**Visit note: survey-drone rental firm**

They rent aircraft to quarry and road surveyors. The crews change weekly, take off from clearings and gravel pads, and are not gentle. They want a tilt-rotor VTOL fixed-wing drone that rises and lands on its rotors and flies the survey on its wing. With our other customers, plan on 600 a year.

What they need:
- Span 2.1 m, the class that their pilots are trained on. Take-off mass 6.5 kg with a 0.6 kg payload.
- One hour in the air at 18 m/s, including two minutes of hover, on packs they already own: six cells, 22.2 V, 16 Ah, 190 × 76 × 65 mm, 1.95 kg.
- Full thrust in hover of at least 1.8 times the weight, for gusts.
- Their camera is 80 × 102 × 56 mm, with a 58 mm lens that must look straight down. Other payloads, up to 95 × 95 × 100 mm, must go in from above. It must balance with or without the camera, and without ballast.
- It travels in an estate car: no piece over 1.5 m long or 0.5 m wide.
- One person readies it in ten minutes without tools.
- Any wing or tail surface from the store must fit any body. Broken ones are swapped at the counter, with no soldering.
- A shorted servo or servo lead on one side must not take away the other side's controls.
- Dust, gravel and full sun all day. They don't fly in rain.

Price: middle of the market. They compare repair bills as closely as the purchase price.

Our side: we have milling, turning, sheet-metal work, laser cutting, presses, woodworking, printing in plastic, moulding of plastics, rubber and foam, and electronics assembly. Casting, forging, extrusion, composites, springs and plating come from the usual suppliers.

## Design

The span is fixed, so I start with the wing. A 288 mm chord held out to the booms and then tapered gives 0.53 m². At 6.5 kg and a lift coefficient of 1.2 it stalls at √(2 × 63.8 / (1.2 × 1.2 × 0.533)) = 12.9 m/s, which leaves room below the 18 m/s cruise.

## Which rotors tilt

A single rear rotor would hold about 35 N in steady hover, at the mass I end up with, more than the 33 N that a 15 inch one gives at full power. I use four rotors, 720 mm apart across and 775 mm along. If all four tilted, I would carry four tilt servos at about 69 g each. Tilting only the front pair saves two of them, and the rear pair simply stops in cruise. The front propellers are 14 × 8.5 inch, pitched for forward flight; the rear ones are 15 × 5.5 inch, for lift.

Each front motor sits on a U-shaped cradle of 2 mm aluminium 5052, laser cut and bent. It spans both ends of a double-shaft servo, so the 45 N peak thrust is shared by two bearings and passes through the tilt axis. With the motor level, the servo holds 9.81 × (0.212 × 0.049 + 0.042 × 0.086) = 0.14 N m against 1.2 N m rated. The rest is for air forces in transition. The tilt runs 90° forward and 10° aft; tilting the two sides opposite ways gives yaw.

Ideal hover power at 77 N is 2 × 199 + 2 × 139 = 676 W. At 45 per cent overall efficiency that is 1,500 W, or 68 A. A front motor then draws about 20 A from the pack, and a rear one 14 A. At part throttle the current in the windings is higher, so their torque against the rated 0.6 and 0.47 N m is to be tested.

## Arms that fold and still carry thrust

Rigid arms would make each wing at least 775 mm wide, so they must fold. Arms that unplug would need four more power connectors. I hinge each arm on an upright 3 mm steel pin, and it swings outward to lie along the wing. A sprung 7075 rocker locks it, with its pivot placed so that load draws the hook shut.

At full front thrust the hinge sees 45 N × 246 mm = 11.1 N m. Taken by the pin alone, over ears 24 mm apart, that is 460 N per ear and 65 MPa in shear. The arm is a 25 mm carbon tube with a 1 mm wall; at its rivet holes the stress is about 26 MPa. Hinge halves and motor frames are milled from 6061 and anodised. At 2,400 of each hinge half a year, milling avoids casting dies, and the frames also cool the speed controllers inside them.

The boom hangs on two carbon spars, 12 and 10 mm, which plug 98 mm into cross tubes through the body. Full thrust on one side gives (45 + 33) N × 256 mm = 20 N m at the root, and 147 MPa in the front spar if the two bend together. The harder case is one rotor at full thrust with the other on its boom idle. The foam shell of the inner wing can carry that twist at about 0.3 MPa of shear. If it carried none, the front rotor would put 168 N × 256 mm = 43 N m and 490 MPa into the front spar, and the rear one 118 N × 256 mm = 30 N m and 520 MPa into the thinner rear spar. Those cases get the first static tests.

## Foam, and what it weighs

Foam suits crews who bump things, and 600 a year pays for moulds where laid-up composite skins would cost hours on each aircraft. The lightest bead foam our shop moulds is 150 g/l, though. Solid wings would be about 10 litres, so 1.5 kg. I core the panels to 4 mm skins and the body to 5.5 mm walls, and the panels' hollows narrow one way so that their cores draw out. The mould won't fill a thin hinge web, so ailerons and tail surfaces are moulded apart and hung on two tapes.

The joint faces are injection moulded: PC-ABS for the root fittings and tail fittings, glass-filled nylon for horns and yokes, ASA for the dome and boom fairing, which stand in the sun. The camera and the electronics stand on laser-cut plywood, the battery on a stamped polycarbonate tray.

The tail is a V of two panels at 38°, so two servos do the work of elevator and rudder. A panel at 18 m/s carries about 12 N. On two 5 mm carbon spars with a 160 mm lever that is 90 MPa. A control surface needs about 194 Pa × 0.016 m² × 0.045 m × 0.5 = 0.07 N m at its hinge. Its servo is rated at 0.15 N m, and every horn is at least as long as the 19 mm servo arm.

## 180 A, half of it through each wing root

All four motors at peak draw 2 × 55 + 2 × 35 = 180 A. The pack plugs into a connector rated 110 A lasting and 300 A peak, then feeds a power board by 8 AWG leads. Each controller has its own fuse and pair of leads. One 13W6 connector per wing carries everything: two 40 A contacts a pole for the front motor, one for the rear, and seven small pins for servo power and signals. Leads run from there to the controllers without a splice, with loose turns in the arms as slack for folding.

Each side's three servos have their own 6 V, 5 A regulator, against 4.4 A if all three stall. The two outputs never join.

## Closing it up, and opening it again

Battery tray, deck, camera plate, pitot tube, tail yokes and fin go into the left half of the body, then the right half closes it. Cross tubes slide through, and the wing and tail fittings go on from outside. The rear spar and its tube float in their seats until the epoxy cures in a jig, so all wings share one pitch. Pressing one button slides a catch off both wing hooks; another frees each tail panel. Four hatches lock by finger knobs. The battery slides aft and lifts out.

The battery lies against its front stop to balance the tail. I estimate the balance point at 85 mm behind the leading edge with the camera. Without it: (7.85 × 84.9 − 0.6 × 132) / 7.25 = 81 mm.

## Against the brief

- **Span 2.1 m:** met, 2,100 mm.
- **Mass 6.5 kg:** missed. I estimate 7.4 kg plus 0.4 kg of wiring, mostly because of the foam's density. Stall rises to about 14 m/s. The body, outer wings and tail must come in a lighter bead foam from an outside moulder; the inner wings stay dense for the booms' twist. At 30 g/l instead of 150, the 1.4 kg or so of foam that changes loses 1.4 × 120 / 150 = 1.1 kg; the last 0.2 kg must come off the front motors, which have thrust to spare, and the milled parts. Both savings have yet to be proved: whether 4 mm skins and 5.5 mm walls are stiff enough at 30 g/l, and how much the motors and milled parts can give up.
- **Payload:** the 0.6 kg camera fits and looks through a 66 mm hole. The way in passes 105 × 105 × 115 mm. A payload longer than the camera's 80 mm would cover its strap slots, so the plate has a second set for 95 mm. The largest payload takes 2 × (95 + 103) = 396 mm of strap before any overlap, more than the camera's 400 mm straps can close on, so two of 500 mm must come in the box; the model's parts don't include them yet. Met for the camera, open for the largest payload until they do.
- **One hour:** to be tested. With a glide ratio of 10 and 55 per cent drive efficiency, cruise takes 11.4 A; with two minutes of hover that is 13.3 of 16 Ah.
- **Thrust 1.8 times weight:** the rear pair sets the limit in level hover, 66 / 35 = 1.9, if each propeller gives its 33 N. To be tested.
- **Balance without ballast:** to be tested. The battery can't move further forward. Lighter foam and motors will shift the balance point, so the battery's place must be worked out again with them.
- **Packing:** met, against 1.5 m by 0.5 m. The body is 1,295 mm long with its pitot tube and about 220 mm wide; a folded wing is 1,044 mm long and about 400 mm wide with its propellers turned along it.
- **Ten minutes, no tools:** no tools, met; the time is to be tested.
- **Interchange:** no soldering, met: each wing has its one connector, and the tail panels carry no wires. Fit across the store is to be tested with gauges. Clearance in the front tube allows about 1 mm of shake each way at the wing tip.
- **Servo fault on one side:** to be tested. The supplies are separate, but a 6 V wire shorted to a signal wire would put 6 V on the autopilot, which both sides share. A small board on its servo rail therefore gives each signal wire a 1 kΩ series resistor and a 3.6 V clamp diode. The short then drives at most 6 / 1,000 = 6 mA, while the autopilot holds its pin low between pulses, and the clamp lets the pin rise no more than 0.3 V above its own 3.3 V. Each short gets tested.
- **Gravel, dust and sun:** to be tested. The ribbed belly pads are wearing parts, and so is the lower fin: its tip stands only 0.5 mm off the ground, so it needs a hard shoe or less depth. The PC-ABS fittings are in the sun too, and need a UV-stable grade.
- **Price:** not costed, and nor are the repair bills. Both have to be worked out before release.

Two weaknesses remain. With the rotors tilted forward, the propellers reach 178 mm below an axis that stands 140 mm off the ground, so a landing on the wing would break them and throw splinters. Before one, the autopilot must stop them and swing their motors upright, a routine that it doesn't have yet. And with four rotors, losing one in hover means losing the aircraft, and 7.8 kg may fall on someone. It hovers mostly too low for a parachute to open in time, so the crew must start and land it from a distance that the handbook sets, and keep the ground below clear of people. That holds for a landing on the wing too, as a failed tilt servo leaves its propeller down.

The model that follows doesn't yet have the saving in mass, the battery's new place, the longer straps, the change to the fin or the UV-stable grade. These hold up its release, as do the price and the repair bills. The landing routine and the crew's distance only have to be ready for the first flight; for the distance, I still have to work out how far the aircraft can drift or glide as it falls.

design.py (build123d, millimetres) builds the pieces and their assembly, and ends with product, the parts list, where each made piece names the folder of its shop programs. Part 1 of 4:

FILE: design.py
"""Tilt-rotor VTOL survey aircraft."""
import math
from functools import cache

from build123d import *


# Airframe sizes run from the wing's leading edge (x, aft), the centre plane (y, to the right) and the boom's axis (z).
LIFT = 140  # the boom's axis above the floor
ADD, CUT, KEEP = Mode.ADD, Mode.SUBTRACT, Mode.INTERSECT
FOOT = (Align.CENTER, Align.CENTER, Align.MIN)
GLUE = 0.05  # bond line

# Fuselage: x, half width, crown, keel, fullness above and below
FUSELAGE = [(-255, 5, -26, -35, 2.2, 2.2), (-253, 22, -12, -49, 2.3, 2.3), (-246, 41, 2, -64, 2.4, 2.4), (-229, 60, 16, -81, 2.6, 2.6),
            (-198, 75, 28, -97, 2.7, 2.8), (-165, 85, 35, -108, 2.8, 2.9), (-105, 94, 40, -119, 2.9, 3.1), (0, 99, 41, -128, 3.2, 3.2),
            (150, 99, 37, -131, 3.3, 3.3), (290, 97, 31, -129, 3, 3.2), (360, 92, 27, -125, 2.8, 3.1), (425, 82, 22, -118, 2.7, 2.9),
            (490, 69, 17, -110, 2.6, 2.7), (560, 56, 12, -100, 2.6, 2.5), (630, 44, 6, -89, 2.6, 2.4), (710, 35, -1, -76, 2.6, 2.4),
            (790, 26, -10, -61, 2.5, 2.3), (818, 20, -15, -54, 2.3, 2.2), (830, 12, -22, -46, 2.1, 2.1), (835, 3, -31, -37, 2, 2)]
SHELL, SKIN = 5.5, 4
LEDGE, WEB = 5, 5  # seat under a hatch; ribs and bulkheads
NOSE_WALL, NOSE_ROOF = -240, -7  # x of the flat inside of the nose; z of its roof, under the pitot tube
BATTERY_FLOOR, BATTERY_STOP, CAMERA_FLOOR, DECK_FLOOR, FLOOR_RIBS = -80, 20, -104, -46, (-190, -136, -88, -34, 30)
CAMERA_X, CAMERA_BAY, LENS_HOLE, PLUG_TOP, BEAD_Z = 132, (128, 152), 66, -121, -124  # cross tubes and hatch pass a payload up to 105 x 105 x 115
PLUG_GRIP = (13, 24, 5, -124.5)  # two finger pockets in the lens plug: length, width, the bar between them, their floor
BULKHEAD_X, REAR_BULKHEADS, LEAD_WAY = 62, (395, 620), (-82, -64)  # the battery's leads pass the camera bay's wall between these heights
ROOT_WALL_Y, CABLE_WAY = 86, (-36, -8)  # inside of the wall behind the wing's adapter; the wings' leads pass under the rear cross tube between these heights
TAIL_WINDOW = [(662, -44, 5), (786, -44, 5), (786, -16, 3), (662, -7, 3)]  # x, z and corner radius: the tail servos reach through it into the tail cone
PEGS, PEG = [(-247, -31), (68, -114), (194, -114), (814, -35)], (7, 5)  # locate the halves
PITOT_TIP, PITOT_Z, WHIP, STUB, SWITCH = -460, 0, (-193, 29), (223, 33), (340, -32)
SMA = 6.35  # thread of the antenna sockets, 1/4-36
# Hatches: frame at the latch on the seat (x, z, rake, turned end for end), and half outline (x, half width, corner radius)
HATCHES = {"main": ((-168, 16, 0, False), [(-10, 41, 26), (170, 58, 400), (371, 62, 24)]),
           "autopilot": ((249, 13, 0, False), [(-10, 61, 16), (123, 52, 18)]),
           "dome": ((528, -6, 0, True), [(-10, 33, 14), (96, 42, 16)]),
           "belly": ((378, -103, 173.5, True), [(-10, 63, 10), (149, 42, 14)])}
SEAM, TONGUE, HATCH_LEAN = 0.3, (9, 36, 6), {"main": 5, "autopilot": 10, "dome": 16, "belly": 10}  # gap round a hatch; its tongue; the lean of its latch end, which lets it swing out
DOME_TONGUE = 3  # this hatch narrows toward its latch: its tongue is short, and swings free before the flanks close
KNOB_SEAT, KNOB_GRIP, KNOB_SHAFT, KNOB_FLATS, CAM_REACH, CAM_T, CAM_WASHER = 18, 17.5, 7, 4.4, 17, 2, (9, 3.2, 0.8)  # the grip is short of the seat: the squeezed foam holds the knob
LATCH_SEAT, LATCH_STOP, LATCH_PIP, CAM_TAIL, QUARTER = (22, 7.5, 1.6), (8.2, 2.5), (8.2, 3.5, 0.3), (11, 5), 90  # seat: diameter, flat, thickness; pegs: reach, diameter; detent: x, y, height
BELLY_VENTS, RANGER_X, RANGER_D = [(19, 7), (59, 9)], 84, 18
DOME_X, DOME_Z, DOME, DOME_WAIST, DOME_FLARE = 478, 11, (43, 37), 13, 4
FRONT_PAD = [(-222, 0), (-217, 22), (-198, 35), (-143, 49), (-46, 59), (10, 57), (40, 45), (51, 22), (52, 0)]
REAR_PAD = [(232, 0), (233, 28), (245, 51), (286, 61), (330, 58), (354, 49), (361, 28), (362, 0)]
PAD, PAD_SOLE, PAD_RIM, PAD_RIB, PAD_PITCH = 13, 4.5, 7, 4, 45  # thickness at the keel; ribbed on the glued side, as this foam is harder than EVA

# Wing: y, leading and trailing edge in x, then in z
CHORD, ROOT_Y, BOOM_Y, BOOM = 288, 106, 360, 25
WING_FOIL, TAIL_FOIL, FIN_FOIL = (0.12, 0.03), (0.088, 0), (0.05, 0)  # thickness and camber, as shares of the chord
BLUNT = 3.3  # trailing edges of foam
ROOT = (0, CHORD, 3, -13)
OUTER = [(BOOM_Y + BOOM / 2 + GLUE, 0, 285, 3, -13), (430, 1, 281, 3, -12.5), (538, 5, 273, 4.5, -11), (698, 11.5, 257.5, 8.5, -5), (858, 19, 242, 12.5, 1),
         (898, 24, 238, 13.5, 2.5), (938, 34, 235, 14, 5), (988, 56, 231, 15, 11), (1018, 82, 230, 16, 16), (1036, 112, 230, 17, 19),
         (1046, 146, 230, 19, 22), (1050, 184, 224, 20, 23)]
SPARS = [(70, 4, 12, 640), (193, 1, 10, 520)]  # x, z, diameter, length
SPAR_ROOT, TUBE_WALL, LEAD_IN, TUBE_PLAY, PITCH_FLOAT = 6, 1, 0.5, (0.1, 0.2), 0.6  # jigs set the pitch of spars and cross tubes: the rear ones float in their seats until the epoxy cures
BEAM_BACK = SPARS[1][0] + (SPARS[1][2] + PITCH_FLOAT) / 2 + TUBE_WALL + GLUE + WEB  # the camera bay's bulkhead keeps a full web behind the rear cross tube's groove
TIP_SPAR = (SPARS[0][0], 15.05, 10, 500, 470)  # x, z, diameter, start, length: bonded on top of the front spar, it runs on past the aileron
RIB_Y, RIB_END, RIB_BOSS_Y, BALANCE_X, WALL = 125, 231, 120, 80, 1.8
PLUG_X, PLUG_Z, PLUG_PITCH, PLUG_FLANGE, PLUG_SHELL, PLUG_SEAT = 116.5, 4.5, 63.5, (69.3, 12.5, 0.8), 27.4, 4  # D-sub 13W6 in shell size C, each half on a seat so deep
PLUG_CUPS, DUCT_X, DUCT = (10.5, 17.4, 24.3), 108, (30, 11)  # its power contacts, to each side of seven signal pins; the leads' way through the boom
HOOKS_X, HOOK_Z, HOOK, HOOK_NOTCH, HOOK_SCREW_Y = (30, 175), 2, (9, 3), 2.5, 115
BAR_Y, BAR_T, BAR_TRAVEL, BAR_POSTS, BAR_DUCK, BAR_TIP, BAR_END = 101, 1.5, 3.5, (41, 161.5), (48, 154.2), -8.7, 181  # sliding catch in the adapter
THUMB, THUMB_AT = (10, 4.8), (-5.5, 103.2)  # the catch's button: face and thickness; x of its back and y of its middle
CATCH_SPRING, FOLD_SPRING, CRANK_SPRING = (4, 0.5, 11), (4, 0.6, 8), (10, 0.8, 4.6)  # outside, wire, fitted length; they press with 5, 10 and 6 N
AILERON, AILERON_THROW = ((218, 538), (203, 898)), (-22, 28)
HINGE_GAP, END_GAP, HINGE_LAND, HINGE_BEVEL, TAPE, TAPE_LEG, STIFFENER = 0.6, 2, 2, 33, (25, 0.12), 7.5, (4, 0.8)
AILERON_BAR, RUDDER_BAR = (8, 345, 2.6), (5, 318, 1.6)  # start along the hinge, length, and start down the bevel
COVER_X, COVER_Y, COVER, COVER_SCREWS, COVER_T, COVER_FRAME_T = 122, 580, (50, 54), (43, 47), 1.5, 4
AILERON_HORN, TAIL_HORN, HORN_SEAT, HORN_BASE, HORN_PLATE, HORN_EYE, HORN_T = (233, 596), (190, 32), 7.2, (13, 16, 1.6), (10, 14), (-12, 11), 2.4
SERVO, SERVO_AXIS, SERVO_EARS, SERVO_EAR_Z, SPLINE, SERVO_ARM = (28.5, 13, 27), 6.5, (-9.5, 25), (-7.5, -5.5), 5.8, 19  # 17 g servo
BALL, BALL_STAND, LINK, ROD = 4.8, 3, 16, 85

# Tail panel, in its own plane: distance from the root, leading and trailing edge
TAIL_DIHEDRAL, TAIL_TOE, TAIL_ORIGIN = 38, 9, (638, 51.5, -1.5)
TAIL = [(-3, -3, 229), (150, 36, 232), (288, 71, 235), (322, 90, 236), (343, 122, 236), (355, 158, 235), (362, 188, 233), (366, 210, 227)]
RUDDER, RUDDER_THROW = ((171, -3), (200, 325)), (-28, 20)
TAIL_RIB, TAIL_RIB_END, TAIL_SPARS, TAIL_SPAR, TAIL_SOCKET = 12, 168, [(40, 140), (135, 280)], 5, 35  # spars: x, length, diameter, and how far they plug in
SOCKET_TUBE, SOCKET_BOSS, SOCKET_SHORT = (7, 5.05), 16, 4  # the spars' sockets: outside and bore, depth of their bosses, and how far they end from the centre plane
YOKE_LEG, YOKE_BANDS, YOKE_FOOT, YOKE_WEB = 26, (11, 19), (12, 11), 2  # a yoke ties the sockets of both sides
STUD_X, TAIL_SERVO_Y, HOUSING, HOUSING_Y, CAP_Y = 78, -9, (17, 11.2), 7.3, 20
STUD_PLATE, STUD_PLATE_T, PLATE_SCREWS = (-24, 35, 6.8), 2, [(-20.5, 3), (31.5, 3)]  # from the stud; the screws' heads stand off centre and key each panel to its side
STUD_BASE, STUD_NECK, STUD_HEAD, STUD_TOP, STUD_CONE, BUTTON, BUTTON_TRAVEL, CRANK_Y = 9.5, 4.2, 6.6, 14, (1.6, 2.4), (13, 5.1), 1.8, 13.6
BLADE, BLADE_TAPER, BLADE_ROOT, TAKE_UP = 2.3, 8, 8.3, 0.8  # the stud ends in a wedge: thickness at the tip, angle of each flank, y of its root; the crank follows it so far
PLATE_WINDOW = (17, -1, 18, 6)  # in the stud's plate: its middle, length and width; it takes the scar of the tail rib's sprue
COLLAR_GAP, LOCK_PLAY, CHIP_ROOM = 0.35, 0.3, 0.6  # under the stud's plate; between the button's housing and the stud's head; beyond the blind spline
STUD_STEPS = (2.3, 5.5, *(y - TAIL_SERVO_Y for y in (-STUD_PLATE_T - COLLAR_GAP, 1.9, HOUSING_Y + LOCK_PLAY, STUD_TOP)))  # foot, spline's end, collar, neck's two ends and tip, over the servo's top
ADAPTER_SPRUE, RIB_SPRUE, HOLDER_SPRUE, SCAR_POCKET = (PLUG_X + 44, PLUG_Z + 5), (PLUG_X + 44, PLUG_Z - 5), (STUD_X + 44, 0), (8, 0.6)  # x and z of the sprues on joint faces; diameter and depth of the pocket that faces each
# Lower fin: depth below its root line, leading and trailing edge
FIN_ORIGIN, FIN_RAKE = (530, 0, -95), 10
FIN = [(0, 8, 262), (10, 20, 256), (30, 54, 236), (50, 89, 210), (62, 113, 186), (68, 131, 166), (70, 141, 155)]

# Boom. A hinge's sizes run from the end of the square tube (x, along the arm; y, outboard).
BOOM_X, BOOM_WALL, FAIRING_X = (-13, 289), 1.5, (13, 184)
HINGE, HINGE_FACE, HINGE_PLATE, HINGE_COLLAR, SPIGOT, HINGE_BORE, SPIGOT_BORE = 28, 11, 17, 32, 18, 14, 19
FOLD_PIN, KNUCKLE, EAR_Z, FOLD = (7, 10), 4, 10, 90
LATCH_PIN, LATCH_H, LATCH_SPRING_X, SPRING_SEAT, LATCH_SWING, TOOTH = (21, -15.6), 8, 28.5, -10.3, 12, (3, -16.2)
RIVETS_X, RIVET_GRIP = (-SPIGOT / 2, HINGE_COLLAR + SPIGOT / 2), 3
ARM_WALL, CLAMP_X, LUG = 1, 28, 8  # the clamp screw along the neck, and the length of its lugs
NECK_RIVET_X = 16  # two rivets clock each motor frame on its arm
BASE_BORE_X, COLLAR_BORE_X, COLLAR_BORE, BASE_BUSH = 4, 18, 18, 17  # the hinge's halves are bored out as far as this; the bush keeps the leads off the rivets
FRONT_X, REAR_X, TILT = -266, 509, (-90, 10)
# Motor frames, from the rotor's axis toward the neck
FRAME_RIM, FRAME_LID, LID_BEVEL, NECK_D, NECK, NECK_SEAT, CLAMP_Z, LUG_Z, CLAMP_HALF, SLIT = 12, 1.5, 0.8, 29, 32, 28, -18.8, -22, 5.5, 2
TILT_PLAN, TILT_NECK, TILT_STEP, BEVEL_Z, TILT_LID_X, TILT_LID_SCREWS = [(-11.5, 22.5), (85, 22.5), (100, 15)], 100, 34, -10.2, 20, [(37.5, 18.5), (89, 15.5)]
REAR_PLAN, REAR_NECK, REAR_TOP, REAR_WAYS, REAR_LID_SCREWS = [(-23, 12), (-12, 23), (31, 23), (44, 15.4)], 44, 2.5, (0, -15), [(-9, 18.5), (29, 18.5)]
TILT_SERVO, TILT_SCREWS = (40, 40.5, 20), [(x, z) for x in (-7.5, 27.5) for z in (-7.5, 7.5)]  # 25 kg cm double-shaft servo
TUB_HALF, TUB_FLOOR = TILT_SERVO[1] / 2 + 0.1, -TILT_SERVO[2] / 2 - 0.1
SUMP = (36, 84, 15, -13)  # the front controller lies deeper: from, to, half width, floor
FRONT_CONTROLLER, REAR_CONTROLLER, FEED_PLUG, SERVO_PLUG = (46, 28, 10), (42, 24, 9), (16, 19, 8), (28, 8, 4)
FRONT_CONTROLLER_X, REAR_CONTROLLER_X, FRONT_FEED, REAR_FEED = 60, 7, (5, 5), (5, 0)  # and the mouth of the socket on each, from its middle
DISC_D, DISC_Y, SHAFT_END, DISC_CIRCLE = 20, (23.2, 26.2), 25.2, 14
LEAD_HOLES, LEAD_Z = (51, 62, 73), 5
REAR_LOOPS = [(-15, 1, 2), (14.6, -1, 4), (18.2, 2.5, -3)]  # each rear motor lead loops beside its controller: its lane, its height past the socket, and x of its end
CRADLE_T, CRADLE_R, CRADLE_TOP, CRADLE_W, CRADLE_END, CRADLE_EYE = 2, 2, 24, 30, 10, 6.5
MOTOR_CIRCLE, MOTOR_FOOT, PROP_SCREWS = 25, 4, 12  # four M3 on a 25 circle; two M3 for a rear propeller
FRONT_MOTOR, REAR_MOTOR = (42.5, 35, 20, 45, 54), (46, 41, 12, 26, 28)  # bell, stator, stack, height, propeller's seat
FRONT_HUB, REAR_HUB, REAR_CONE = 10, 5, 0.015
# Blades: radius, chord, pitch angle, thickness as a share of the chord, sweep
FRONT_BLADE = [(7, 14, 20, 0.5, 0), (24, 17, 38, 0.3, 0), (45, 27, 36, 0.15, 0), (70, 31, 26, 0.11, 0), (110, 25, 17, 0.1, 0), (150, 16, 13, 0.1, 1),
               (170, 10, 11, 0.1, 2), (178, 5, 11, 0.12, 4)]
REAR_BLADE = [(9, 14, 3, 0.26, 0), (28, 15, 13, 0.22, 0), (50, 27, 19, 0.1, 2), (75, 34, 16, 0.08, 3), (110, 30, 11, 0.07, 2), (150, 24, 8, 0.07, 1),
              (180, 17, 7, 0.07, 0), (190.5, 7, 7, 0.1, 0)]
FRONT_PROP_TURN, REAR_PROP_TURN = (-61, 60), (7, -1)  # right, left

# Equipment
BATTERY, BATTERY_X, BATTERY_MAT, CAMERA = (190, 76, 65), -128, (25, 70, 5), (80, 102, 56)  # the battery's place sets the balance, 85 behind the leading edge; its mats lift it over the rising keel
STRAP, STRAP_LENGTH, STRAPS_X, CAMERA_STRAP_Y = (20, 1), 400, (-162, -62), 41
PAYLOAD = 95  # the longest payload, which has its own strap slots in the camera's plate
MAIN_PLUG, MAIN_PLUG_AT, MAIN_LUGS, MAIN_LUG_T = (26, 24, 13), (28, -41), 34, 2.5  # QS8: size of a half, its mouth beside the pack's way out, pitch and thickness of its lugs
TRAY_T, TRAY_END, PLY = 1.5, BULKHEAD_X + 4, 3
AIRSPEED, AIRSPEED_AT, RADIO, RADIO_AT = (18, 24, 9), (19, -32), (42, 28, 12), (-10, -32)  # both stick on the nose wall, at this y and z
TRAY = [(-206, 38, 6), (-180, 47), (TRAY_END, 47, 4), (TRAY_END, -64, 4), (2, -64, 4), (-14, -47), (-180, -47), (-206, -38, 6)]
TRAY_SLOTS = ([(x, s * (BATTERY[1] / 2 + 1.6), STRAP[0] + 4, 3.2) for x in STRAPS_X for s in (-1, 1)]
              + [(x, y, 46, 12) for x in (-166, -110, -56, 22) for y in (-23, 0, 23)])
BOARD, BOARD_CORNER, BOARD_X, BOARD_HOLES, BOARD_T = (64, 124), 3, 252, (56, 116), 1.6
BATTERY_PADS, BOARD_PLUGS, PAD_HOLES = [(-24, 9), (-24, -13)], [(27, -33), (27, -6), (27, 21)], (4.8, 3)  # from the board's middle; plus, then minus
WING_PADS = [(-17, 56), (-7, 56), (13, 56), (3, 56)]  # the front controller's plus and minus, then the rear one's
AUTOPILOT, AUTOPILOT_X, DAMPER, PORTS, RAIL = (82, 50, 16), 338, 4, (14, 28), 6  # pitches of the sockets on top; depth of the servo rail
GUARD = (7.4, 35)  # height and width of the signal guard, a board in the servo rail
PLUG_NIP = 0.015  # the grip of a power plug's sprung contacts, drawn on its body
AWG = {8: 6.4, 12: 4.4, 14: 3.4, 16: 2.8, 20: 1.8}  # silicone wire, over its sheath

# Catalogue parts
STANDOFF_M = 3  # thread, major diameter
STANDOFF_L = 5  # length
STANDOFF_AF = 5.5  # width across flats
STANDOFF_DEPTH = 2.5  # thread depth from each end; half of L where it runs right through
GROMMET_HOLE = 6  # hole in the panel
GROMMET_T = 1.5  # panel thickness
GROMMET_BORE = 4  # bore, for the cable
GROMMET_OD = 9  # flange diameter
GROMMET_F = 1.5  # flange thickness, each side
GROMMET_H = 4.5  # height over all
GROMMET_SKIN = 0  # skin that closes the bore at the outer face, 0 if open


# ---------------------------------------------------------------- plain features

def slab(x0, x1, y0, y1, z0, z1):
    return Solid.make_box(abs(x1 - x0), abs(y1 - y0), abs(z1 - z0), Plane((min(x0, x1), min(y0, y1), min(z0, z1))))


def pin(a, b, d, d_end=None):
    """A cylinder from a to b, or a cone that ends at d_end."""
    way = Vector(b) - Vector(a)
    at = Plane(a, z_dir=way)
    return Solid.make_cylinder(d / 2, way.length, at) if d_end is None else Solid.make_cone(d / 2, d_end / 2, way.length, at)


def outline(points):
    """A flat face through (u, v) or (u, v, corner radius)."""
    face = Face(Wire.make_polygon([(p[0], p[1], 0) for p in points]))
    for p in points:
        if len(p) > 2 and p[2]:
            face = face.fillet_2d(p[2], [face.vertices().sort_by_distance((p[0], p[1], 0))[0]])
    return face


def both_sides(half):
    """An outline from its half on one side of the first axis."""
    return [*half, *((p[0], -p[1], *p[2:]) for p in half[::-1] if p[1])]


def oblong(u0, u1, v0, v1, r=0):
    return [(u0, v0, r), (u1, v0, r), (u1, v1, r), (u0, v1, r)]


def prism(shape, axis, a, b, draft=0):
    """An outline drawn out from a to b along x (u, v = y, z), y (x, z) or z (x, y). With draft it narrows toward b."""
    face = shape if isinstance(shape, Face) else outline(shape)
    plane, way = {"x": (Plane.YZ.offset(a), (1, 0, 0)), "y": (Plane.XZ.offset(-a), (0, 1, 0)), "z": (Plane.XY.offset(a), (0, 0, 1))}[axis]
    face, way = face.moved(plane.location), Vector(way) * (b - a)
    if face.normal_at().dot(way) < 0:
        face = -face
    return Solid.extrude_taper(face, way, draft) if draft else Solid.extrude(face, way)


def slot(u, v, length, width):
    """A round-ended slot along u."""
    r, reach = width / 2, (length - width) / 2
    a, b, c, d = (u - reach, v - r), (u + reach, v - r), (u + reach, v + r), (u - reach, v + r)
    return Face(Wire([Edge.make_line(a, b), Edge.make_three_point_arc(b, (u + reach + r, v), c), Edge.make_line(c, d), Edge.make_three_point_arc(d, (u - reach - r, v), a)]))


def spar_seat(x, z, ends):
    """A hole along y through (y, diameter) ends; the rear spar's is a short slot"""
    if x == SPARS[0][0]:
        (y0, d0), (y1, d1) = ends
        return pin((x, y0, z), (x, y1, z), d0, None if d1 == d0 else d1)
    return Solid.make_loft([slot(x, z, d + PITCH_FLOAT, d).outer_wire().moved(Plane.XZ.offset(-y).location) for y, d in ends], ruled=True)


def turned(profile):
    """A round body about z from its (radius, z) corners."""
    return Solid.revolve(outline(profile).moved(Plane.XZ.location), 360, Axis.Z)


def on_circle(d, count, start=0):
    return [(d / 2 * math.cos(a), d / 2 * math.sin(a)) for a in (math.radians(start + 360 * k / count) for k in range(count))]


def left_hand(piece):
    with BuildPart() as left:
        add(piece.mirror(Plane.XZ))
    return left.part


# ---------------------------------------------------------------- lofted skins

def between(rows, x):
    """The row at x, on curves that pass through the given rows and never overshoot them."""
    rates = [[(v - u) / (b[0] - a[0]) for u, v in zip(a, b)] for a, b in zip(rows, rows[1:])]
    slopes = [rates[0], *([2 * p * q / (p + q) if p * q > 0 else 0 for p, q in zip(a, b)] for a, b in zip(rates, rates[1:])), rates[-1]]
    k = min(max(sum(r[0] <= x for r in rows) - 1, 0), len(rows) - 2)
    h = rows[k + 1][0] - rows[k][0]
    t = (x - rows[k][0]) / h
    return [(1 + 2 * t) * (1 - t) ** 2 * a + t * (1 - t) ** 2 * h * p + t * t * (3 - 2 * t) * b + t * t * (t - 1) * h * q
            for a, b, p, q in zip(rows[k], rows[k + 1], slopes[k], slopes[k + 1])]


def even(rows, count):
    """Rows at even steps along the outline: a loft through uneven sections bulges."""
    run = [0]
    for a, b in zip(rows, rows[1:]):
        run.append(run[-1] + math.hypot(b[0] - a[0], max(abs(v - u) for u, v in zip(a[1:4], b[1:4]))))
    ruled = [(s, *r) for s, r in zip(run, rows)]
    return [between(ruled, run[-1] * k / (count - 1))[1:] for k in range(count)]


def hull(rows, count):
    """A smooth body along x through rows like the fuselage's."""
    wires = []
    for x, half, top, bottom, above, below in even(rows, count):
        points = []
        for k in range(24):
            c, s = -math.cos(k * math.pi / 12), math.sin(k * math.pi / 12)
            n = above if s > 0 else below
            r = (abs(c) ** n + abs(s) ** n) ** (-1 / n)
            points.append((x, half * r * c, (top + bottom) / 2 + (top - bottom) / 2 * r * s))
        wires.append(Wire([Edge.make_spline([Vector(p) for p in points], periodic=True, parameters=list(range(25)))]))
    return Solid.make_loft(wires)


@cache
def skin(grow=0):
    """The fuselage's outside, or a surface so far outside it."""
    return hull([(x, half + grow, top + grow, bottom - grow, *n) for x, half, top, bottom, *n in FUSELAGE], 56)


@cache
def lining():
    """The inside of the fuselage's wall."""
    return hull([(NOSE_WALL, 36, -5, -59, 2.4, 2.4)] + [(x, w - SHELL, top - SHELL, keel + SHELL, *n) for x, w, top, keel, *n in FUSELAGE[3:17]], 40)


def foil_height(chord, share, foil, side, blunt=BLUNT):
    """Height over the chord line of a four-digit aerofoil's upper (side 1) or lower (-1) face."""
    thick, camber = foil
    half = 5 * thick * (0.2969 * math.sqrt(share) - 0.126 * share - 0.3516 * share ** 2 + 0.2843 * share ** 3 - 0.1036 * share ** 4)
    arch = camber * (1 - ((share - 0.42) / (0.42 if share < 0.42 else 0.58)) ** 2)
    return chord * (arch + side * half) + side * blunt / 2 * math.sqrt(share)


def foil_wire(y, lead, trail, z_lead=0, z_trail=0, foil=WING_FOIL, grow=0, end=None, blunt=BLUNT):
    """An aerofoil across y, grown outward by grow, and cut off square at x = end."""
    chord, steps = trail - lead, 12
    last = math.sqrt(((end or trail) - lead) / chord)

    def point(t):
        share = t * t
        return Vector(lead + chord * share, y, z_lead + (z_trail - z_lead) * share + foil_height(chord, share, foil, math.copysign(1, t), blunt))

    points = []
    for k in range(-steps, steps + 1):
        t = last * k / steps
        along = (point(t + 1e-4) - point(t - 1e-4)).normalized()
        points.append(point(t) + Vector(-along.Z, 0, along.X) * grow)
    for k in (0, -1):
        points[k] = Vector(lead + chord * last ** 2 + grow, y, points[k].Z)
    return Wire([Edge.make_spline(points, parameters=list(range(len(points)))), Edge.make_line(points[-1], points[0])])


def wing_z(x, y, side):
    """Height of the outer wing's upper or lower face."""
    _, lead, trail, z_lead, z_trail = between(OUTER, y)
    share = (x - lead) / (trail - lead)
    return z_lead + (z_trail - z_lead) * share + foil_height(trail - lead, share, WING_FOIL, side)


def tail_z(x, y, side):
    _, lead, trail = between(TAIL, y)
    return foil_height(trail - lead, (x - lead) / (trail - lead), TAIL_FOIL, side)


def root_band(y0, y1, grow0, grow1, end=None):
    """The wing's root section from y0 to y1; unequal growths give it draft."""
    return Solid.make_loft([foil_wire(y, *ROOT, grow=g, end=end) for y, g in ((y0, grow0), (y1, grow1))], ruled=True)


def tail_band(y0, y1, grow0, grow1, end):
    return Solid.make_loft([foil_wire(y, *between(TAIL, 6)[1:], foil=TAIL_FOIL, grow=g, end=end) for y, g in ((y0, grow0), (y1, grow1))], ruled=True)


@cache
def outer_skin():
    return Solid.make_loft([foil_wire(*row) for row in even(OUTER, 36)])


@cache
def tail_skin():
    return Solid.make_loft([foil_wire(*row, foil=TAIL_FOIL) for row in even(TAIL, 26)])


@cache
def fin_skin():
    return Solid.make_loft([foil_wire(*row, foil=FIN_FOIL) for row in even(FIN, 14)])


def hinge_frame(ends, height, side):
    """Frame of a control surface's hinge: y along it, on the face that carries the tape."""
    a, b = (Vector(x, y, height(x, y, side)) for x, y in ends)
    along = (b - a).normalized()
    across = along.cross(Vector(0, 0, 1)).normalized()
    return Plane(a, x_dir=across, z_dir=across.cross(along)).location


def hatch_frame(name):
    x, z, rake, turned_round = HATCHES[name][0]
    return Pos(x, 0, z) * Rot(Y=rake) * Rot(Z=180 * turned_round)


TAIL_AT = Pos(TAIL_ORIGIN) * Rot(X=TAIL_DIHEDRAL) * Rot(Z=-TAIL_TOE)
TAIL_SPAN = Plane(TAIL_AT).y_dir
APEXES = [(TAIL_AT * Pos(x)).position.Y / TAIL_SPAN.Y for x, _ in TAIL_SPARS]  # how far inside the holder's face each spar's axis meets the centre plane
YOKES = [Plane((TAIL_AT * Pos(x, -depth)).position, x_dir=(0, 1, 0), z_dir=(TAIL_SPAN.Z, 0, -TAIL_SPAN.X)).location for (x, _), depth in zip(TAIL_SPARS, APEXES)]
FIN_AT = Pos(FIN_ORIGIN) * Rot(Y=-FIN_RAKE) * Rot(X=-90)
AILERON_AT, RUDDER_AT = hinge_frame(AILERON, wing_z, 1), hinge_frame(RUDDER, tail_z, -1)
COVER_AT = Pos(COVER_X, COVER_Y, wing_z(COVER_X, COVER_Y, -1) - 0.5) * Rot(X=1.7)  # on the cover's outer face
AILERON_HORN_Z = wing_z(*AILERON_HORN, -1) + HORN_BASE[2]
SERVO_X, SERVO_Y, SERVO_Z = -8, 10.6, COVER_T + GLUE + SERVO[1] / 2  # the aileron servo's case top and axis in the cover's frame


# ---------------------------------------------------------------- fuselage

def hatch_plan(name, grow=0, nose=0):
    """A hatch's outline, grown all round, and drawn on by nose at the latch's end."""
    half = HATCHES[name][1]
    ends = {0: -grow - nose, len(half) - 1: grow}
    return both_sides([(x + ends.get(k, 0), w + grow, r + grow) for k, (x, w, r) in enumerate(half)])


def hatch_room(name, grow=0, high=50):
    """What a hatch takes of the fuselage; its latch end leans outward."""
    nose = high * math.tan(math.radians(HATCH_LEAN[name]))
    return Solid.make_loft([outline(hatch_plan(name, grow, n)).outer_wire().moved(Pos(Z=z)) for z, n in ((0, 0), (high, nose))], ruled=True)


def tongue(name, play=0):
    """With play, its socket: open below, so that the tongue dips as the hatch swings up about its top edge."""
    end, (length, width, thick) = HATCHES[name][1][-1][0], TONGUE
    if name == "dome":
        length = DOME_TONGUE
    return prism(oblong(end - 10, end + length + 4 * play, -width / 2 - play, width / 2 + play, 3), "z", -LEDGE - 3 if play else 0, thick + play)


def yoke_rib(at):
    """Side outline of the rib that a tail yoke's foot is glued to."""
    front = -YOKE_WEB / 2 - GLUE
    return [(p.X, p.Z) for p in ((at * Pos(0, v, w)).position for v, w in ((-8, front), (-8, front - WEB), (-70, front - WEB), (-70, front)))]


def lens_hole(top, play):
    """The round opening under the camera, with a bead that keeps its plug in."""
    r = LENS_HOLE / 2 - play
    return turned([(0, top), (r, top), (r, BEAD_Z + 1.5), (r + 0.7, BEAD_Z), (r, BEAD_Z - 1.5), (r, -160), (0, -160)]).moved(Pos(CAMERA_X) * Rot(Z=90))


def cross_tube_seat(spar, y0, y1):
    """The fuselage's seat for a spar's cross tube, with its bond line"""
    x, z, d, _ = spar
    return spar_seat(x, z, [(y, d + 2 * TUBE_WALL + 2 * GLUE) for y in (y0, y1)])


@cache
def fuselage_rooms():
    """All that is open to the centre plane: bays, hatch seats, cable ways and sockets"""
    front, back, low, high = CAMERA_X - CAMERA_BAY[0] / 2, CAMERA_X + CAMERA_BAY[0] / 2, -150, 60
    roof = {name: frame[1] - LEDGE for name, (frame, _) in HATCHES.items()}
    with BuildSketch() as bays:  # seen from the side
        add(outline(oblong(-260, 820, low + 5, high - 5)))
        add([outline(kept) for kept in (
            oblong(-270, -204, NOSE_ROOF, high), oblong(-210, STUB[0], roof["main"], high), oblong(STUB[0] - 5, REAR_BULKHEADS[0] + 1, roof["autopilot"], high), oblong(417, 553, roof["dome"], high),
            *(oblong(x - WEB / 2, x + WEB / 2, low, BATTERY_FLOOR) for x in FLOOR_RIBS), oblong(BULKHEAD_X - 4, BULKHEAD_X + 4, low, BATTERY_FLOOR), *(yoke_rib(at) for at in YOKES),
            oblong(-270, BATTERY_X - BATTERY[0] / 2 - 0.2, low, BATTERY_FLOOR + BATTERY_STOP),  # the battery's stop; the bay is open aft for a longer pack
            oblong(BULKHEAD_X, front + 8, low, CAMERA_FLOOR), oblong(back - 9, back + 1, low, CAMERA_FLOOR), oblong(CAMERA_X - 39, CAMERA_X + 39, low, PLUG_TOP + 1),
            oblong(back, back + WEB, low, high), oblong(back + 1, REAR_BULKHEADS[0] + 1, DECK_FLOOR - WEB + 1, DECK_FLOOR),
            oblong(back + 1, BEAM_BACK, CABLE_WAY[1], high),  # the beam behind the rear cross tube
            oblong(REAR_BULKHEADS[0], REAR_BULKHEADS[0] + WEB, DECK_FLOOR - WEB + 1, high), oblong(REAR_BULKHEADS[1], REAR_BULKHEADS[1] + WEB, low, high),
            [(352, low), (541, low), (541, -79), (352, -101)])], mode=CUT)  # the last is the belly hatch's seat
    room_across = lining() - slab(-8, back + 14, ROOT_WALL_Y, 120, -18, high)  # the wall is thicker behind the wing's adapter
    rooms = [room_across & prism(bay, "y", -5, 120) for bay in bays.faces()]
    rooms += [lens_hole(-60, 0), cross_tube_seat(SPARS[1], -5, ROOT_WALL_Y),  # the rear cross tube lies in a groove right across the bulkhead
              prism(oblong(-82, 82, *CABLE_WAY, 6), "x", back - 2, back + WEB + 2), prism(oblong(-66, 66, *LEAD_WAY, 6), "x", back - 2, back + WEB + 2),  # cables through the bulkheads
              prism(oblong(BOARD_X - 36, AUTOPILOT_X + 36, -48, 48, 6), "z", DECK_FLOOR - WEB, DECK_FLOOR + 1),
              *[prism(oblong(-12, 12, -42, -16, 5), "x", x - 2, x + WEB + 2) for x in REAR_BULKHEADS],
              pin((-260, 0, PITOT_Z), (-230, 0, PITOT_Z), 4.1), pin((-235, 0, PITOT_Z), (-196, 0, PITOT_Z), 7.1)]
    for x, z in (WHIP, STUB):
        rooms += [pin((x, 0, -4), (x, 0, z + 1), SMA + 0.1), pin((x, 0, z - 1), (x, 0, z + 20), 14 if x < 0 else 28)]
    for name in HATCHES:
        seat = [hatch_room(name), prism(hatch_plan(name, -LEDGE, 14), "z", -LEDGE - 3, 0), tongue(name, 0.2)]
        rooms += [s.moved(hatch_frame(name)) for s in seat]
    rooms.append(prism(TAIL_WINDOW, "y", -5, 70) - slab(-50, 300, -150, 150, -100, -7.6).moved(TAIL_AT))
    rooms.append(fin_skin().moved(FIN_AT))
    with BuildPart() as room:
        add(rooms)
    return room.part


@cache
def fuselage_shell(side):
    """The right half's outside, with what is open to its flank. The left half's is this, mirrored."""
    with BuildPart() as shell:
        add(skin())
        add(slab(-300, 900, GLUE, 150, -200, 100), mode=KEEP)
        add(root_band(91, 110, -2.4, -2.4, 190), mode=CUT)  # room for the wing's catch
        add([cross_tube_seat(spar, 50, 110) for spar in SPARS], mode=CUT)
        add(prism(oblong(PLUG_X - PLUG_SHELL - 3, PLUG_X + PLUG_SHELL + 3, PLUG_Z - 6.5, PLUG_Z + 6, 3), "y", 55, 110), mode=CUT)
        add(pin((SPARS[1][0], 91, SPARS[1][1]), (SPARS[1][0], 110, SPARS[1][1]), 18), mode=CUT)
        if side < 0:
            add(pin((SWITCH[0], 60, SWITCH[1]), (SWITCH[0], 110, SWITCH[1]), 8.1), mode=CUT)
    return shell.part


def pegs(side):
    """Pegs on the right half, and their sockets in the left, before it is mirrored."""
    d, high = PEG
    return [pin((x, -1, z), (x, high + 0.5, z), d + 0.2) if side < 0 else pin((x, 1, z), (x, -high, z), d) for x, z in PEGS]


def make_fuselage_right():
    with BuildPart() as half:
        add(fuselage_shell(1))
        add(fuselage_rooms(), mode=CUT)
        add(pegs(1))
    return half.part


def make_fuselage_left():
    with BuildPart() as half:
        add(fuselage_shell(-1))
        add(fuselage_rooms(), mode=CUT)
        add(pegs(-1), mode=CUT)
    return left_hand(half.part)


def egg(z, inset):
    """The dome's plan, narrow end forward."""
    a, b = DOME[0] - inset, DOME[1] - inset
    return Wire([Edge.make_spline([Vector(a * c, b * s * (1 + 0.2 * c), z) for c, s in on_circle(2, 16)], periodic=True, parameters=list(range(17)))])


def latch_seat_plate(z0, play=0):
    """A disc with a flat toward the hatch's edge, let into the hatch's underside"""
    d, flat_x, thick = LATCH_SEAT
    return pin((0, 0, z0), (0, 0, thick + play), d + 2 * play) & slab(-flat_x - play, d, -d, d, -5, 5)


def hatch(name):
    """A piece of the fuselage's skin on a flat seat, with a tongue at one end and the latch at the other."""
    frame = hatch_frame(name)
    with BuildPart() as lid:
        add(skin().moved(frame.inverse()))
        add(hatch_room(name, -SEAM), mode=KEEP)
        add(tongue(name))
        add([pin((0, 0, -1), (0, 0, 40), KNOB_SHAFT + 0.3), pin((0, 0, KNOB_SEAT), (0, 0, 40), 13), latch_seat_plate(-1, GLUE)], mode=CUT)
        if name != "dome":  # cored out, with a pad for the latch
            pads = [pin((-6, 0, -2), (-6, 0, 40), 62 if name == "belly" else 42)] + [pin((RANGER_X, 0, -2), (RANGER_X, 0, 40), RANGER_D + 9)] * (name == "belly")
            add((lining().moved(frame.inverse()) & prism(hatch_plan(name, -LEDGE - 0.5), "z", -1, 60)) - pads - tongue(name), mode=CUT)
        else:
            add(prism(oblong(20, 82, -24, 24, 10), "z", -1, DOME_Z - HATCHES[name][0][1] - SHELL, 2), mode=CUT)  # cored out
            seat = Solid.make_loft([egg(DOME_Z, DOME_FLARE - 0.1), egg(DOME_Z + DOME_WAIST, -0.1)], ruled=True)
            add([s.moved(frame.inverse() * Pos(DOME_X)) for s in (seat, pin((0, 0, -20), (0, 0, 20), 12))], mode=CUT)
        if name == "belly":
            add(pin((-3, 0, KNOB_SEAT), (-3, 0, 40), 44) & slab(-7, 30, -30, 30, 0, 50), mode=CUT)  # finger scoop
            add([pin((x, 0, -1), (x, 0, 40), d) for x, d in BELLY_VENTS] + [pin((RANGER_X, 0, -1), (RANGER_X, 0, 40), RANGER_D + 0.1)], mode=CUT)
    return lid.part


def make_main_hatch():
    return hatch("main")


def make_autopilot_hatch():
    return hatch("autopilot")


def make_dome_hatch():
    return hatch("dome")


def make_belly_hatch():
    return hatch("belly")


def make_lens_plug():
    """Closes the lens hole flush; for a survey flight it is pinched by its bar and pulled out."""
    long, wide, bar, floor = PLUG_GRIP
    with BuildPart() as plug:
        add(lens_hole(PLUG_TOP, GLUE))
        add(skin(), mode=KEEP)
        for side in (-1, 1):
            x = CAMERA_X + side * (bar + long) / 2
            add(prism(oblong(x - long / 2, x + long / 2, -wide / 2, wide / 2, 5), "z", -LIFT, floor), mode=CUT)
    return plug.part


def make_fin():
    with BuildPart() as fin:
        add(fin_skin())
    return fin.part


@cache
def cushion():
    """The pads' outer face: thickest at the keel."""
    return hull([(x - 5 * (x < -150), w + 2, top, keel - PAD, above, below - 0.5 * (x > -200)) for x, w, top, keel, above, below in FUSELAGE[1:13]], 30)


def pad_plan(half):
    with BuildSketch() as plan:
        with BuildLine():
            Spline(*both_sides(half), periodic=True)
        make_face()
    return plan.sketch.face()


def pad_blank(half):
    return prism(pad_plan(half), "z", -LIFT, -50) & cushion()


def pad_pockets(half):
    (x0, _), (x1, _) = half[0], half[-1]
    middle, wide = (x0 + x1) / 2, max(y for _, y in half)
    with BuildSketch() as pockets:
        add(pad_plan([(middle + (x - middle) * (1 - 2 * PAD_RIM / (x1 - x0)), y * (1 - PAD_RIM / wide)) for x, y in half]))
        with Locations((middle, 0)):
            Rectangle(x1 - x0, PAD_RIB, mode=CUT)
            with GridLocations(PAD_PITCH, 1, round((x1 - x0) / PAD_PITCH) - 1, 1):
                Rectangle(PAD_RIB, 200, mode=CUT)
    return [prism(face, "z", PAD_SOLE - LIFT, -55) & cushion().moved(Pos(Z=PAD_SOLE)) for face in pockets.faces()]


def pad(half):
    blank, pockets = pad_blank(half), pad_pockets(half)
    with BuildPart() as piece:
        add(blank)
        add(pockets, mode=CUT)
        add(skin(), mode=CUT)
    return piece.part


def make_front_pad():
    return pad(FRONT_PAD)


def make_rear_pad():
    return pad(REAR_PAD)


# ---------------------------------------------------------------- foam of the wings and tails

def spar_holes(y0, y1=None):
    return [spar_seat(x, z, [(y, d + 2 * GLUE) for y in (y0, y1 or SPAR_ROOT + length + 1)]) for x, z, d, length in SPARS]


def tip_spar_hole(y0):
    """The tip spar's hole, and the gap for the epoxy between it and the front spar."""
    x, z, d, start, length = TIP_SPAR
    return [pin((x, y0, z), (x, start + length + 1, z), d + 2 * GLUE), slab(x - 3, x + 3, y0, SPAR_ROOT + SPARS[0][3] + 1, SPARS[0][1], z)]


def cell(stations, lead, end, height, spars):
    """The hollow of a panel, with a sleeve and a web for each spar. It only narrows from the first station on, so its core draws out"""
    wires = []
    for k, y in enumerate(stations):
        xs = [lead(y) + 11 + (end - 0.2 * k - lead(y) - 11) * (n / 6) ** 1.5 for n in range(7)]
        top, bottom = ([Vector(x, y, side * (min(side * height(x, v, side) for v in stations[:k + 1]) - SKIN - 0.1 * k)) for x in xs] for side in (1, -1))
        wires.append(Wire([Edge.make_spline(top), Edge.make_line(top[-1], bottom[-1]), Edge.make_spline(bottom[::-1]), Edge.make_line(bottom[0], top[0])]))
    with BuildPart() as hollow:
        add(Solid.make_loft(wires, ruled=True))
        for x in {x for x, _, _ in spars}:
            add(slab(x - SKIN / 2, x + SKIN / 2, -50, 1100, -50, 50), mode=CUT)
        for x, z, d in spars:
            add(pin((x, -50, z), (x, 1100, z), d + 7), mode=CUT)
    return hollow.part

def inner_cell():
    lead, trail, z_lead, z_trail = ROOT
    height = lambda x, y, side: z_lead + (z_trail - z_lead) * x / trail + foil_height(trail, x / trail, WING_FOIL, side)
    return cell((BOOM_Y + 10, RIB_Y + SKIN), lambda y: lead, 245, height, [spar[:3] for spar in SPARS])


def outer_cell():
    return cell((BOOM_Y - 10, 538, 698, 858, 915), lambda y: between(OUTER, y)[1], SPARS[1][0] - 8.5, wing_z, [SPARS[0][:3], TIP_SPAR[:3]])


def trailing_cell():
    """Behind the rear spar, as far as the aileron."""
    return cell((BOOM_Y - 10, 430, AILERON[0][1] - 15), lambda y: SPARS[1][0] - 2.5, 245, wing_z, [])


def tail_cell():
    return cell((-10, 150, 280), lambda y: between(TAIL, y)[1], TAIL_SPARS[1][0] - 6, tail_z, [(TAIL_SPARS[0][0], 0, TAIL_SPAR)])


def wing_duct(y0, y1):
    return prism(slot(PLUG_X, PLUG_Z, 2 * PLUG_SHELL + 4, DUCT[1]), "y", y0, y1)


@cache
def make_inner_wing_right():
    end = BOOM_Y - BOOM / 2 - GLUE
    with BuildPart() as panel:
        add(root_band(ROOT_Y + 0.3, end, 0, 0))
        add(slab(-10, RIB_END + 0.2, 100, RIB_Y + GLUE, -40, 40), mode=CUT)
        add(root_band(RIB_BOSS_Y + 0.5, RIB_Y + 1, -WALL - 0.2, -WALL - 0.2, RIB_END))  # tongue in the root rib
        add([*spar_holes(100, 400), wing_duct(100, 400), inner_cell()], mode=CUT)
    return panel.part


def make_inner_wing_left():
    return left_hand(make_inner_wing_right())


def flap_bay(ends, y0, y1):
    """The notch for a control surface, from just ahead of its hinge."""
    (xa, ya), (xb, yb) = ends
    x0, x1 = (xa + (xb - xa) * (y - ya) / (yb - ya) - HINGE_GAP for y in (y0, y1))
    return prism([(x0, y0), (320, y0), (320, y1), (x1, y1)], "z", -60, 60)


def stiffener(frame, side, bar):
    """The carbon bar's place, let into a control surface's bevel."""
    bevel = math.radians(HINGE_BEVEL)
    down = Vector(math.sin(bevel), 0, -side * math.cos(bevel))
    out = Vector(-math.cos(bevel), 0, -side * math.sin(bevel))
    return frame * Plane(Vector(HINGE_GAP, bar[0], -side * HINGE_LAND) + down * (bar[2] + STIFFENER[0] / 2) - out * STIFFENER[1] / 2, x_dir=down, z_dir=(0, 1, 0)).location


def flap(skin_of, frame, side, y0, y1, horn, seat, bar):
    """A control surface: bevelled away from the taped face, with flat seats for its horn and back plate."""
    lean = 40 * math.tan(math.radians(HINGE_BEVEL))
    nose = [(HINGE_GAP, 9), (HINGE_GAP, -HINGE_LAND), (HINGE_GAP + lean, -HINGE_LAND - 40), (90, -HINGE_LAND - 40), (90, 9)]
    x, y = horn
    with BuildPart() as surface:
        add(skin_of)
        add(slab(100, 320, y0, y1, -60, 60), mode=KEEP)
        add(prism([(u, side * v) for u, v in nose], "y", -20, 400).moved(frame), mode=KEEP)
        for (long, wide), z, way in ((HORN_BASE[:2], seat, -side), (HORN_PLATE, seat + side * HORN_SEAT, side)):
            add(slab(x - long / 2 - 0.3, x + long / 2 + 0.3, y - wide / 2 - 0.3, y + wide / 2 + 0.3, z, z + 15 * way), mode=CUT)
        add(slab(x - 14, x, y - 1.6, y + 1.6, seat, seat - 15 * side), mode=CUT)
        add(pin((x, y, seat - 20), (x, y, seat + 20), 5.2), mode=CUT)
        wide, thick = (size / 2 + GLUE for size in STIFFENER)
        add(slab(-wide, wide, -thick, thick, -0.5, bar[1] + 0.5).moved(stiffener(frame, side, bar)), mode=CUT)
    return surface.part


def servo_pocket():
    """The window for the servo's frame and cover, and the groove that runs to it. The lead lies inside the cored panel"""
    long, wide, x = COVER[0] / 2 + GLUE, COVER[1] / 2 + GLUE, DUCT_X - 1
    floor = [(y, wing_z(x, y, -1) + 0.9) for y in (BOOM_Y, 430, 490, COVER_Y - 15)]
    return [prism(oblong(-long, long, -wide, wide, 3), "z", -4, 8).moved(COVER_AT), prism([*floor, (COVER_Y - 15, -30), (BOOM_Y, -30)], "x", x - 1, x + 1)]


@cache
def make_outer_wing_right():
    with BuildPart() as panel:
        add(outer_skin())
        add(flap_bay(AILERON, AILERON[0][1], AILERON[1][1]), mode=CUT)
        add(servo_pocket(), mode=CUT)
        add([*spar_holes(BOOM_Y), *tip_spar_hole(BOOM_Y), outer_cell(), trailing_cell()], mode=CUT)
    return panel.part


def make_outer_wing_left():
    return left_hand(make_outer_wing_right())


@cache
def make_aileron_right():
    """Moulded apart and hinged on a tape on each face, as the mould fills no thin web of foam"""
    return flap(outer_skin(), AILERON_AT, 1, AILERON[0][1] + END_GAP, AILERON[1][1] - END_GAP, AILERON_HORN, AILERON_HORN_Z, AILERON_BAR)


def make_aileron_left():
    return left_hand(make_aileron_right())


def tail_spar_holes():
    return [pin((x, -20, 0), (x, length - TAIL_SOCKET + 1, 0), TAIL_SPAR + 2 * GLUE) for x, length in TAIL_SPARS]


@cache
def make_tail_panel_right():
    with BuildPart() as panel:
        add(tail_skin())
        add(flap_bay(RUDDER, -10, RUDDER[1][1]), mode=CUT)
        add(slab(-20, 200, -20, TAIL_RIB + GLUE, -30, 30), mode=CUT)
        add(slab(STUD_X - HOUSING[0] - 0.2, STUD_X + HOUSING[0] + 0.2, 0, CAP_Y + 0.2, -30, 30), mode=CUT)
        add([*tail_spar_holes(), tail_cell()], mode=CUT)
    return panel.part


def make_tail_panel_left():
    return left_hand(make_tail_panel_right())


@cache
def make_ruddervator_right():
    """Moulded apart and hinged on a tape on each face, as the mould fills no thin web of foam"""
    return flap(tail_skin(), RUDDER_AT, -1, RUDDER[0][1] + 0.5, RUDDER[1][1] - END_GAP, TAIL_HORN, HORN_SEAT / 2, RUDDER_BAR)


def make_ruddervator_left():
    return left_hand(make_ruddervator_right())


# ---------------------------------------------------------------- injection mouldings

def ear_holes():
    return [PLUG_X - PLUG_PITCH / 2, PLUG_X + PLUG_PITCH / 2]


def plug_well(side, grow, y0, y1):
    """The D-sub's flange, grown all round, from y0 to y1 off the wing's joint face; side 1 is the wing's."""
    long, high = (size / 2 + grow for size in PLUG_FLANGE[:2])
    return prism(oblong(PLUG_X - long, PLUG_X + long, PLUG_Z - high, PLUG_Z + high, grow + 0.5), "y", *(ROOT_Y + GLUE + side * y for y in (y0, y1)), 1)


def plug_mount(side):
    """What is added and what is cut for a D-sub that is screwed in from outside"""
    y = lambda depth: ROOT_Y + GLUE + side * depth
    body = [plug_well(side, 0.45 + WALL, 1, PLUG_SEAT + WALL), *(pin((x, y(PLUG_SEAT + 1), PLUG_Z), (x, y(PLUG_SEAT + 6.3), PLUG_Z), 5.9, 5.75) for x in ear_holes())]
    window = prism(oblong(PLUG_X - PLUG_SHELL - 0.9, PLUG_X + PLUG_SHELL + 0.9, PLUG_Z - 5.2, PLUG_Z + 5.2, 2), "y", y(PLUG_SEAT - 1), y(PLUG_SEAT + WALL + 1))
    return body, [plug_well(side, 0.45, -1, PLUG_SEAT), window, *(pin((x, y(0), PLUG_Z), (x, y(15), PLUG_Z), 2.3) for x in ear_holes())]


def scar_pocket(sprue, face, inward):
    """Room in a joint face for the scar of the sprue on the face that meets it"""
    (x, z), (d, deep) = sprue, SCAR_POCKET
    return pin((x, face - inward * deep, z), (x, face + inward * deep, z), d + 2 * deep, d)


def bar_slot(ahead=12):
    """Where the catch's tip stands out of the adapter's nose; the bar is laid in from the glued side."""
    return slab(-ahead, 8, BAR_Y - 15, BAR_Y + 0.2, ROOT[2] - 2.2, ROOT[2] + 2.2)


@cache
def make_wing_adapter_right():
    """A tray glued on the fuselage: it carries the cross tubes, the socket and the sliding catch."""
    inner = ROOT_Y - 2
    with BuildPart() as adapter:
        add(root_band(40, ROOT_Y, 7, 6) & skin(2.4))  # flange
        add(root_band(44, ROOT_Y, 2, 0.5))
        add(skin(), mode=CUT)
        add(root_band(36, inner, 0.2, 0.5 - WALL, CHORD - 8), mode=CUT)
        for x, z, d, _ in SPARS:  # seats of the cross tubes
            add(pin((x, inner + 1, z), (x, inner - 7, z), d + 5.6, d + 5.2))
            add([spar_seat(x, z, [(inner - 8, d + 2.35), (inner, d + 2.1)]), pin((x, inner - 0.1, z), (x, ROOT_Y + 0.1, z), d + 0.9, d + 2.4)], mode=CUT)  # with a lead-in for the spar
        for x in BAR_POSTS:
            add([pin((x, inner + 1, HOOK_Z), (x, BAR_Y + 0.1, HOOK_Z), 6.4, 6.2), pin((x, BAR_Y + 1, HOOK_Z), (x, BAR_Y - BAR_T - 0.2, HOOK_Z), 4.4)])
            add(pin((x, 90, HOOK_Z), (x, ROOT_Y + 1, HOOK_Z), 1.7), mode=CUT)
        seat = BAR_DUCK[0] + CATCH_SPRING[2]
        add(prism(oblong(seat - 0.05, seat + 3.2, HOOK_Z - 3, HOOK_Z + 3), "y", inner + 0.5, BAR_Y - 3.5, 0.7))  # the spring's seat
        add(pin((HOOKS_X[1] + 7, inner + 1, HOOK_Z), (HOOKS_X[1] + 7, BAR_Y + 0.1, HOOK_Z), 3.6, 3.4))  # this pad and the posts take the hooks' pull on the catch
        mount, openings = plug_mount(-1)
        add(mount)
        add([slab(x - HOOK[0] / 2 - 0.3, x + HOOK[0] / 2 + 0.3, inner - 1, ROOT_Y + 1, HOOK_Z - 1.8, HOOK_Z + 1.8) for x in HOOKS_X], mode=CUT)
        add([*openings, bar_slot(), scar_pocket(RIB_SPRUE, ROOT_Y, -1)], mode=CUT)
    return adapter.part


def make_wing_adapter_left():
    return left_hand(make_wing_adapter_right())


def hook_screw_ways():
    """Holes for the hooks' screws, and for the driver above them."""
    top = HOOK_Z + HOOK[1] / 2
    return [turned([(0, top - 5.4), (1.35, top - 5.4), (1.45, top + 2), (2.6, top + 2), (2.9, 60), (0, 60)]).moved(Pos(x, HOOK_SCREW_Y)) for x in HOOKS_X]


@cache
def make_root_rib_right():
    face = ROOT_Y + 2 * GLUE
    with BuildPart() as rib:
        add(root_band(face, RIB_Y, -0.25, 0, RIB_END))
        add(pin((BALANCE_X, face, -10.2), (BALANCE_X, RIB_Y, -10.2), 5, 5.5))  # ridge for the fingers at the balance point
        add(root_band(face + 1.9, RIB_Y + 1, -WALL - 0.25, -WALL, RIB_END), mode=CUT)
        for x, z, d, _ in SPARS:
            add(pin((x, face + 1, z), (x, RIB_BOSS_Y, z), d + 4.2, d + 3.8))
            add(spar_seat(x, z, [(face - 1, d + 0.05), (RIB_Y, d + 0.45)]), mode=CUT)
        for x in HOOKS_X:  # sockets of the hooks
            add(prism(oblong(x - 6.6, x + 6.6, HOOK_Z - 3.6, HOOK_Z + 3.6, 1), "y", face + 1, RIB_BOSS_Y, 0.7))
            add(prism(oblong(x - HOOK[0] / 2 - 0.22, x + HOOK[0] / 2 + 0.22, HOOK_Z - 1.72, HOOK_Z + 1.72), "y", RIB_BOSS_Y + 1, face - 1, 0.6), mode=CUT)
        add(hook_screw_ways(), mode=CUT)
        mount, openings = plug_mount(1)
        add(mount)
        add([*openings, scar_pocket(ADAPTER_SPRUE, face, 1)], mode=CUT)
    return rib.part


def make_root_rib_left():
    return left_hand(make_root_rib_right())


def make_boom_fairing():
    """Carries the wing's upper face over the square tube."""
    (x0, x1), top = FAIRING_X, BOOM / 2 + GLUE
    with BuildPart() as fairing:
        add(root_band(-20, 20, 0.2, 0.2))
        add(prism(oblong(x0, x1, -BOOM / 2, BOOM / 2), "z", top, 30, 1), mode=KEEP)
        add(root_band(-20, 20, -1.4, -1.4) & prism(oblong(x0 + 10, x1 - 14, -BOOM / 2 + 1.6, BOOM / 2 - 1.6, 2), "z", top - 1, 30, 1), mode=CUT)
    return fairing.part


def servo_well():
    """The tail servo drops through this, as far as its ears"""
    x0, x1, high = STUD_X + SERVO_EARS[0] - 3.4, STUD_X + SERVO_EARS[1] + 3.4, SERVO[1] / 2 + 0.5
    front, back, _ = STUD_PLATE
    recess = prism(oblong(STUD_X + front - 0.2, STUD_X + back + 0.2, -high - 0.1, high + 0.1, 1), "y", 1, -STUD_PLATE_T, 0.7)  # for the stud's plate
    return prism(oblong(x0, x1, -high, high, 1), "y", 1, TAIL_SERVO_Y + SERVO_EAR_Z[0], 0.7) + recess


@cache
def make_tail_holder_right():
    """A tray glued on the tail cone: it carries the servo and the sockets of the panel's spars."""
    here = TAIL_AT.inverse()
    with BuildPart() as holder:
        add(tail_band(-36, 0, 4.6, 4, TAIL_RIB_END) & skin(2.2).moved(here))  # flange
        add(tail_band(-34, 0, 1.2, 0.3, TAIL_RIB_END))
        add(skin().moved(here), mode=CUT)
        add(tail_band(-38, -2, -0.4, -1.4, TAIL_RIB_END), mode=CUT)
        for x, _ in TAIL_SPARS:
            add(pin((x, -1, 0), (x, -SOCKET_BOSS, 0), SOCKET_TUBE[0] + 3.8, SOCKET_TUBE[0] + 3.4))
            add((prism(oblong(x - 0.8, x + 0.8, -15, 15), "y", -1, 3 - SOCKET_BOSS, 0.6) & tail_band(-34, 0, 0.4, -0.5, TAIL_RIB_END)) - skin(0.5).moved(here))  # web
            add(pin((x, 1, 0), (x, -SOCKET_BOSS - 1, 0), SOCKET_TUBE[0] + 0.38, SOCKET_TUBE[0] + 0.04), mode=CUT)
        seat = TAIL_SERVO_Y + SERVO_EAR_Z[0]
        for ear, side in zip(SERVO_EARS, (-1, 1)):  # a bracket under each of the servo's ears
            x = STUD_X + ear
            add(prism(oblong(*sorted((x - side * 2.8, x + side * 5.6)), -5, 5, 1), "y", -1, seat - 2, 0.7))
            add(pin((x, seat - 1, 0), (x, seat - 5, 0), 4.9, 4.7))
            add(pin((x, seat - 6, 0), (x, seat + 1, 0), 1.7), mode=CUT)
        for (x, z), end, side in zip(PLATE_SCREWS, STUD_PLATE, (-1, 1)):  # seats of the stud's plate
            x += STUD_X
            add(prism(oblong(*sorted((x - side * 8, STUD_X + end + side * 2)), -SERVO[1] / 2 - 2.2, SERVO[1] / 2 + 2.2), "y", -1, -STUD_PLATE_T - WALL, 0.7))
            add(pin((x, -STUD_PLATE_T - 1, z), (x, -STUD_PLATE_T - 6.5, z), 4.9, 4.7))
            add(pin((x, 1, z), (x, -STUD_PLATE_T - 7, z), 1.7), mode=CUT)
        add(servo_well(), mode=CUT)
    return holder.part


def make_tail_holder_left():
    return left_hand(make_tail_holder_right())
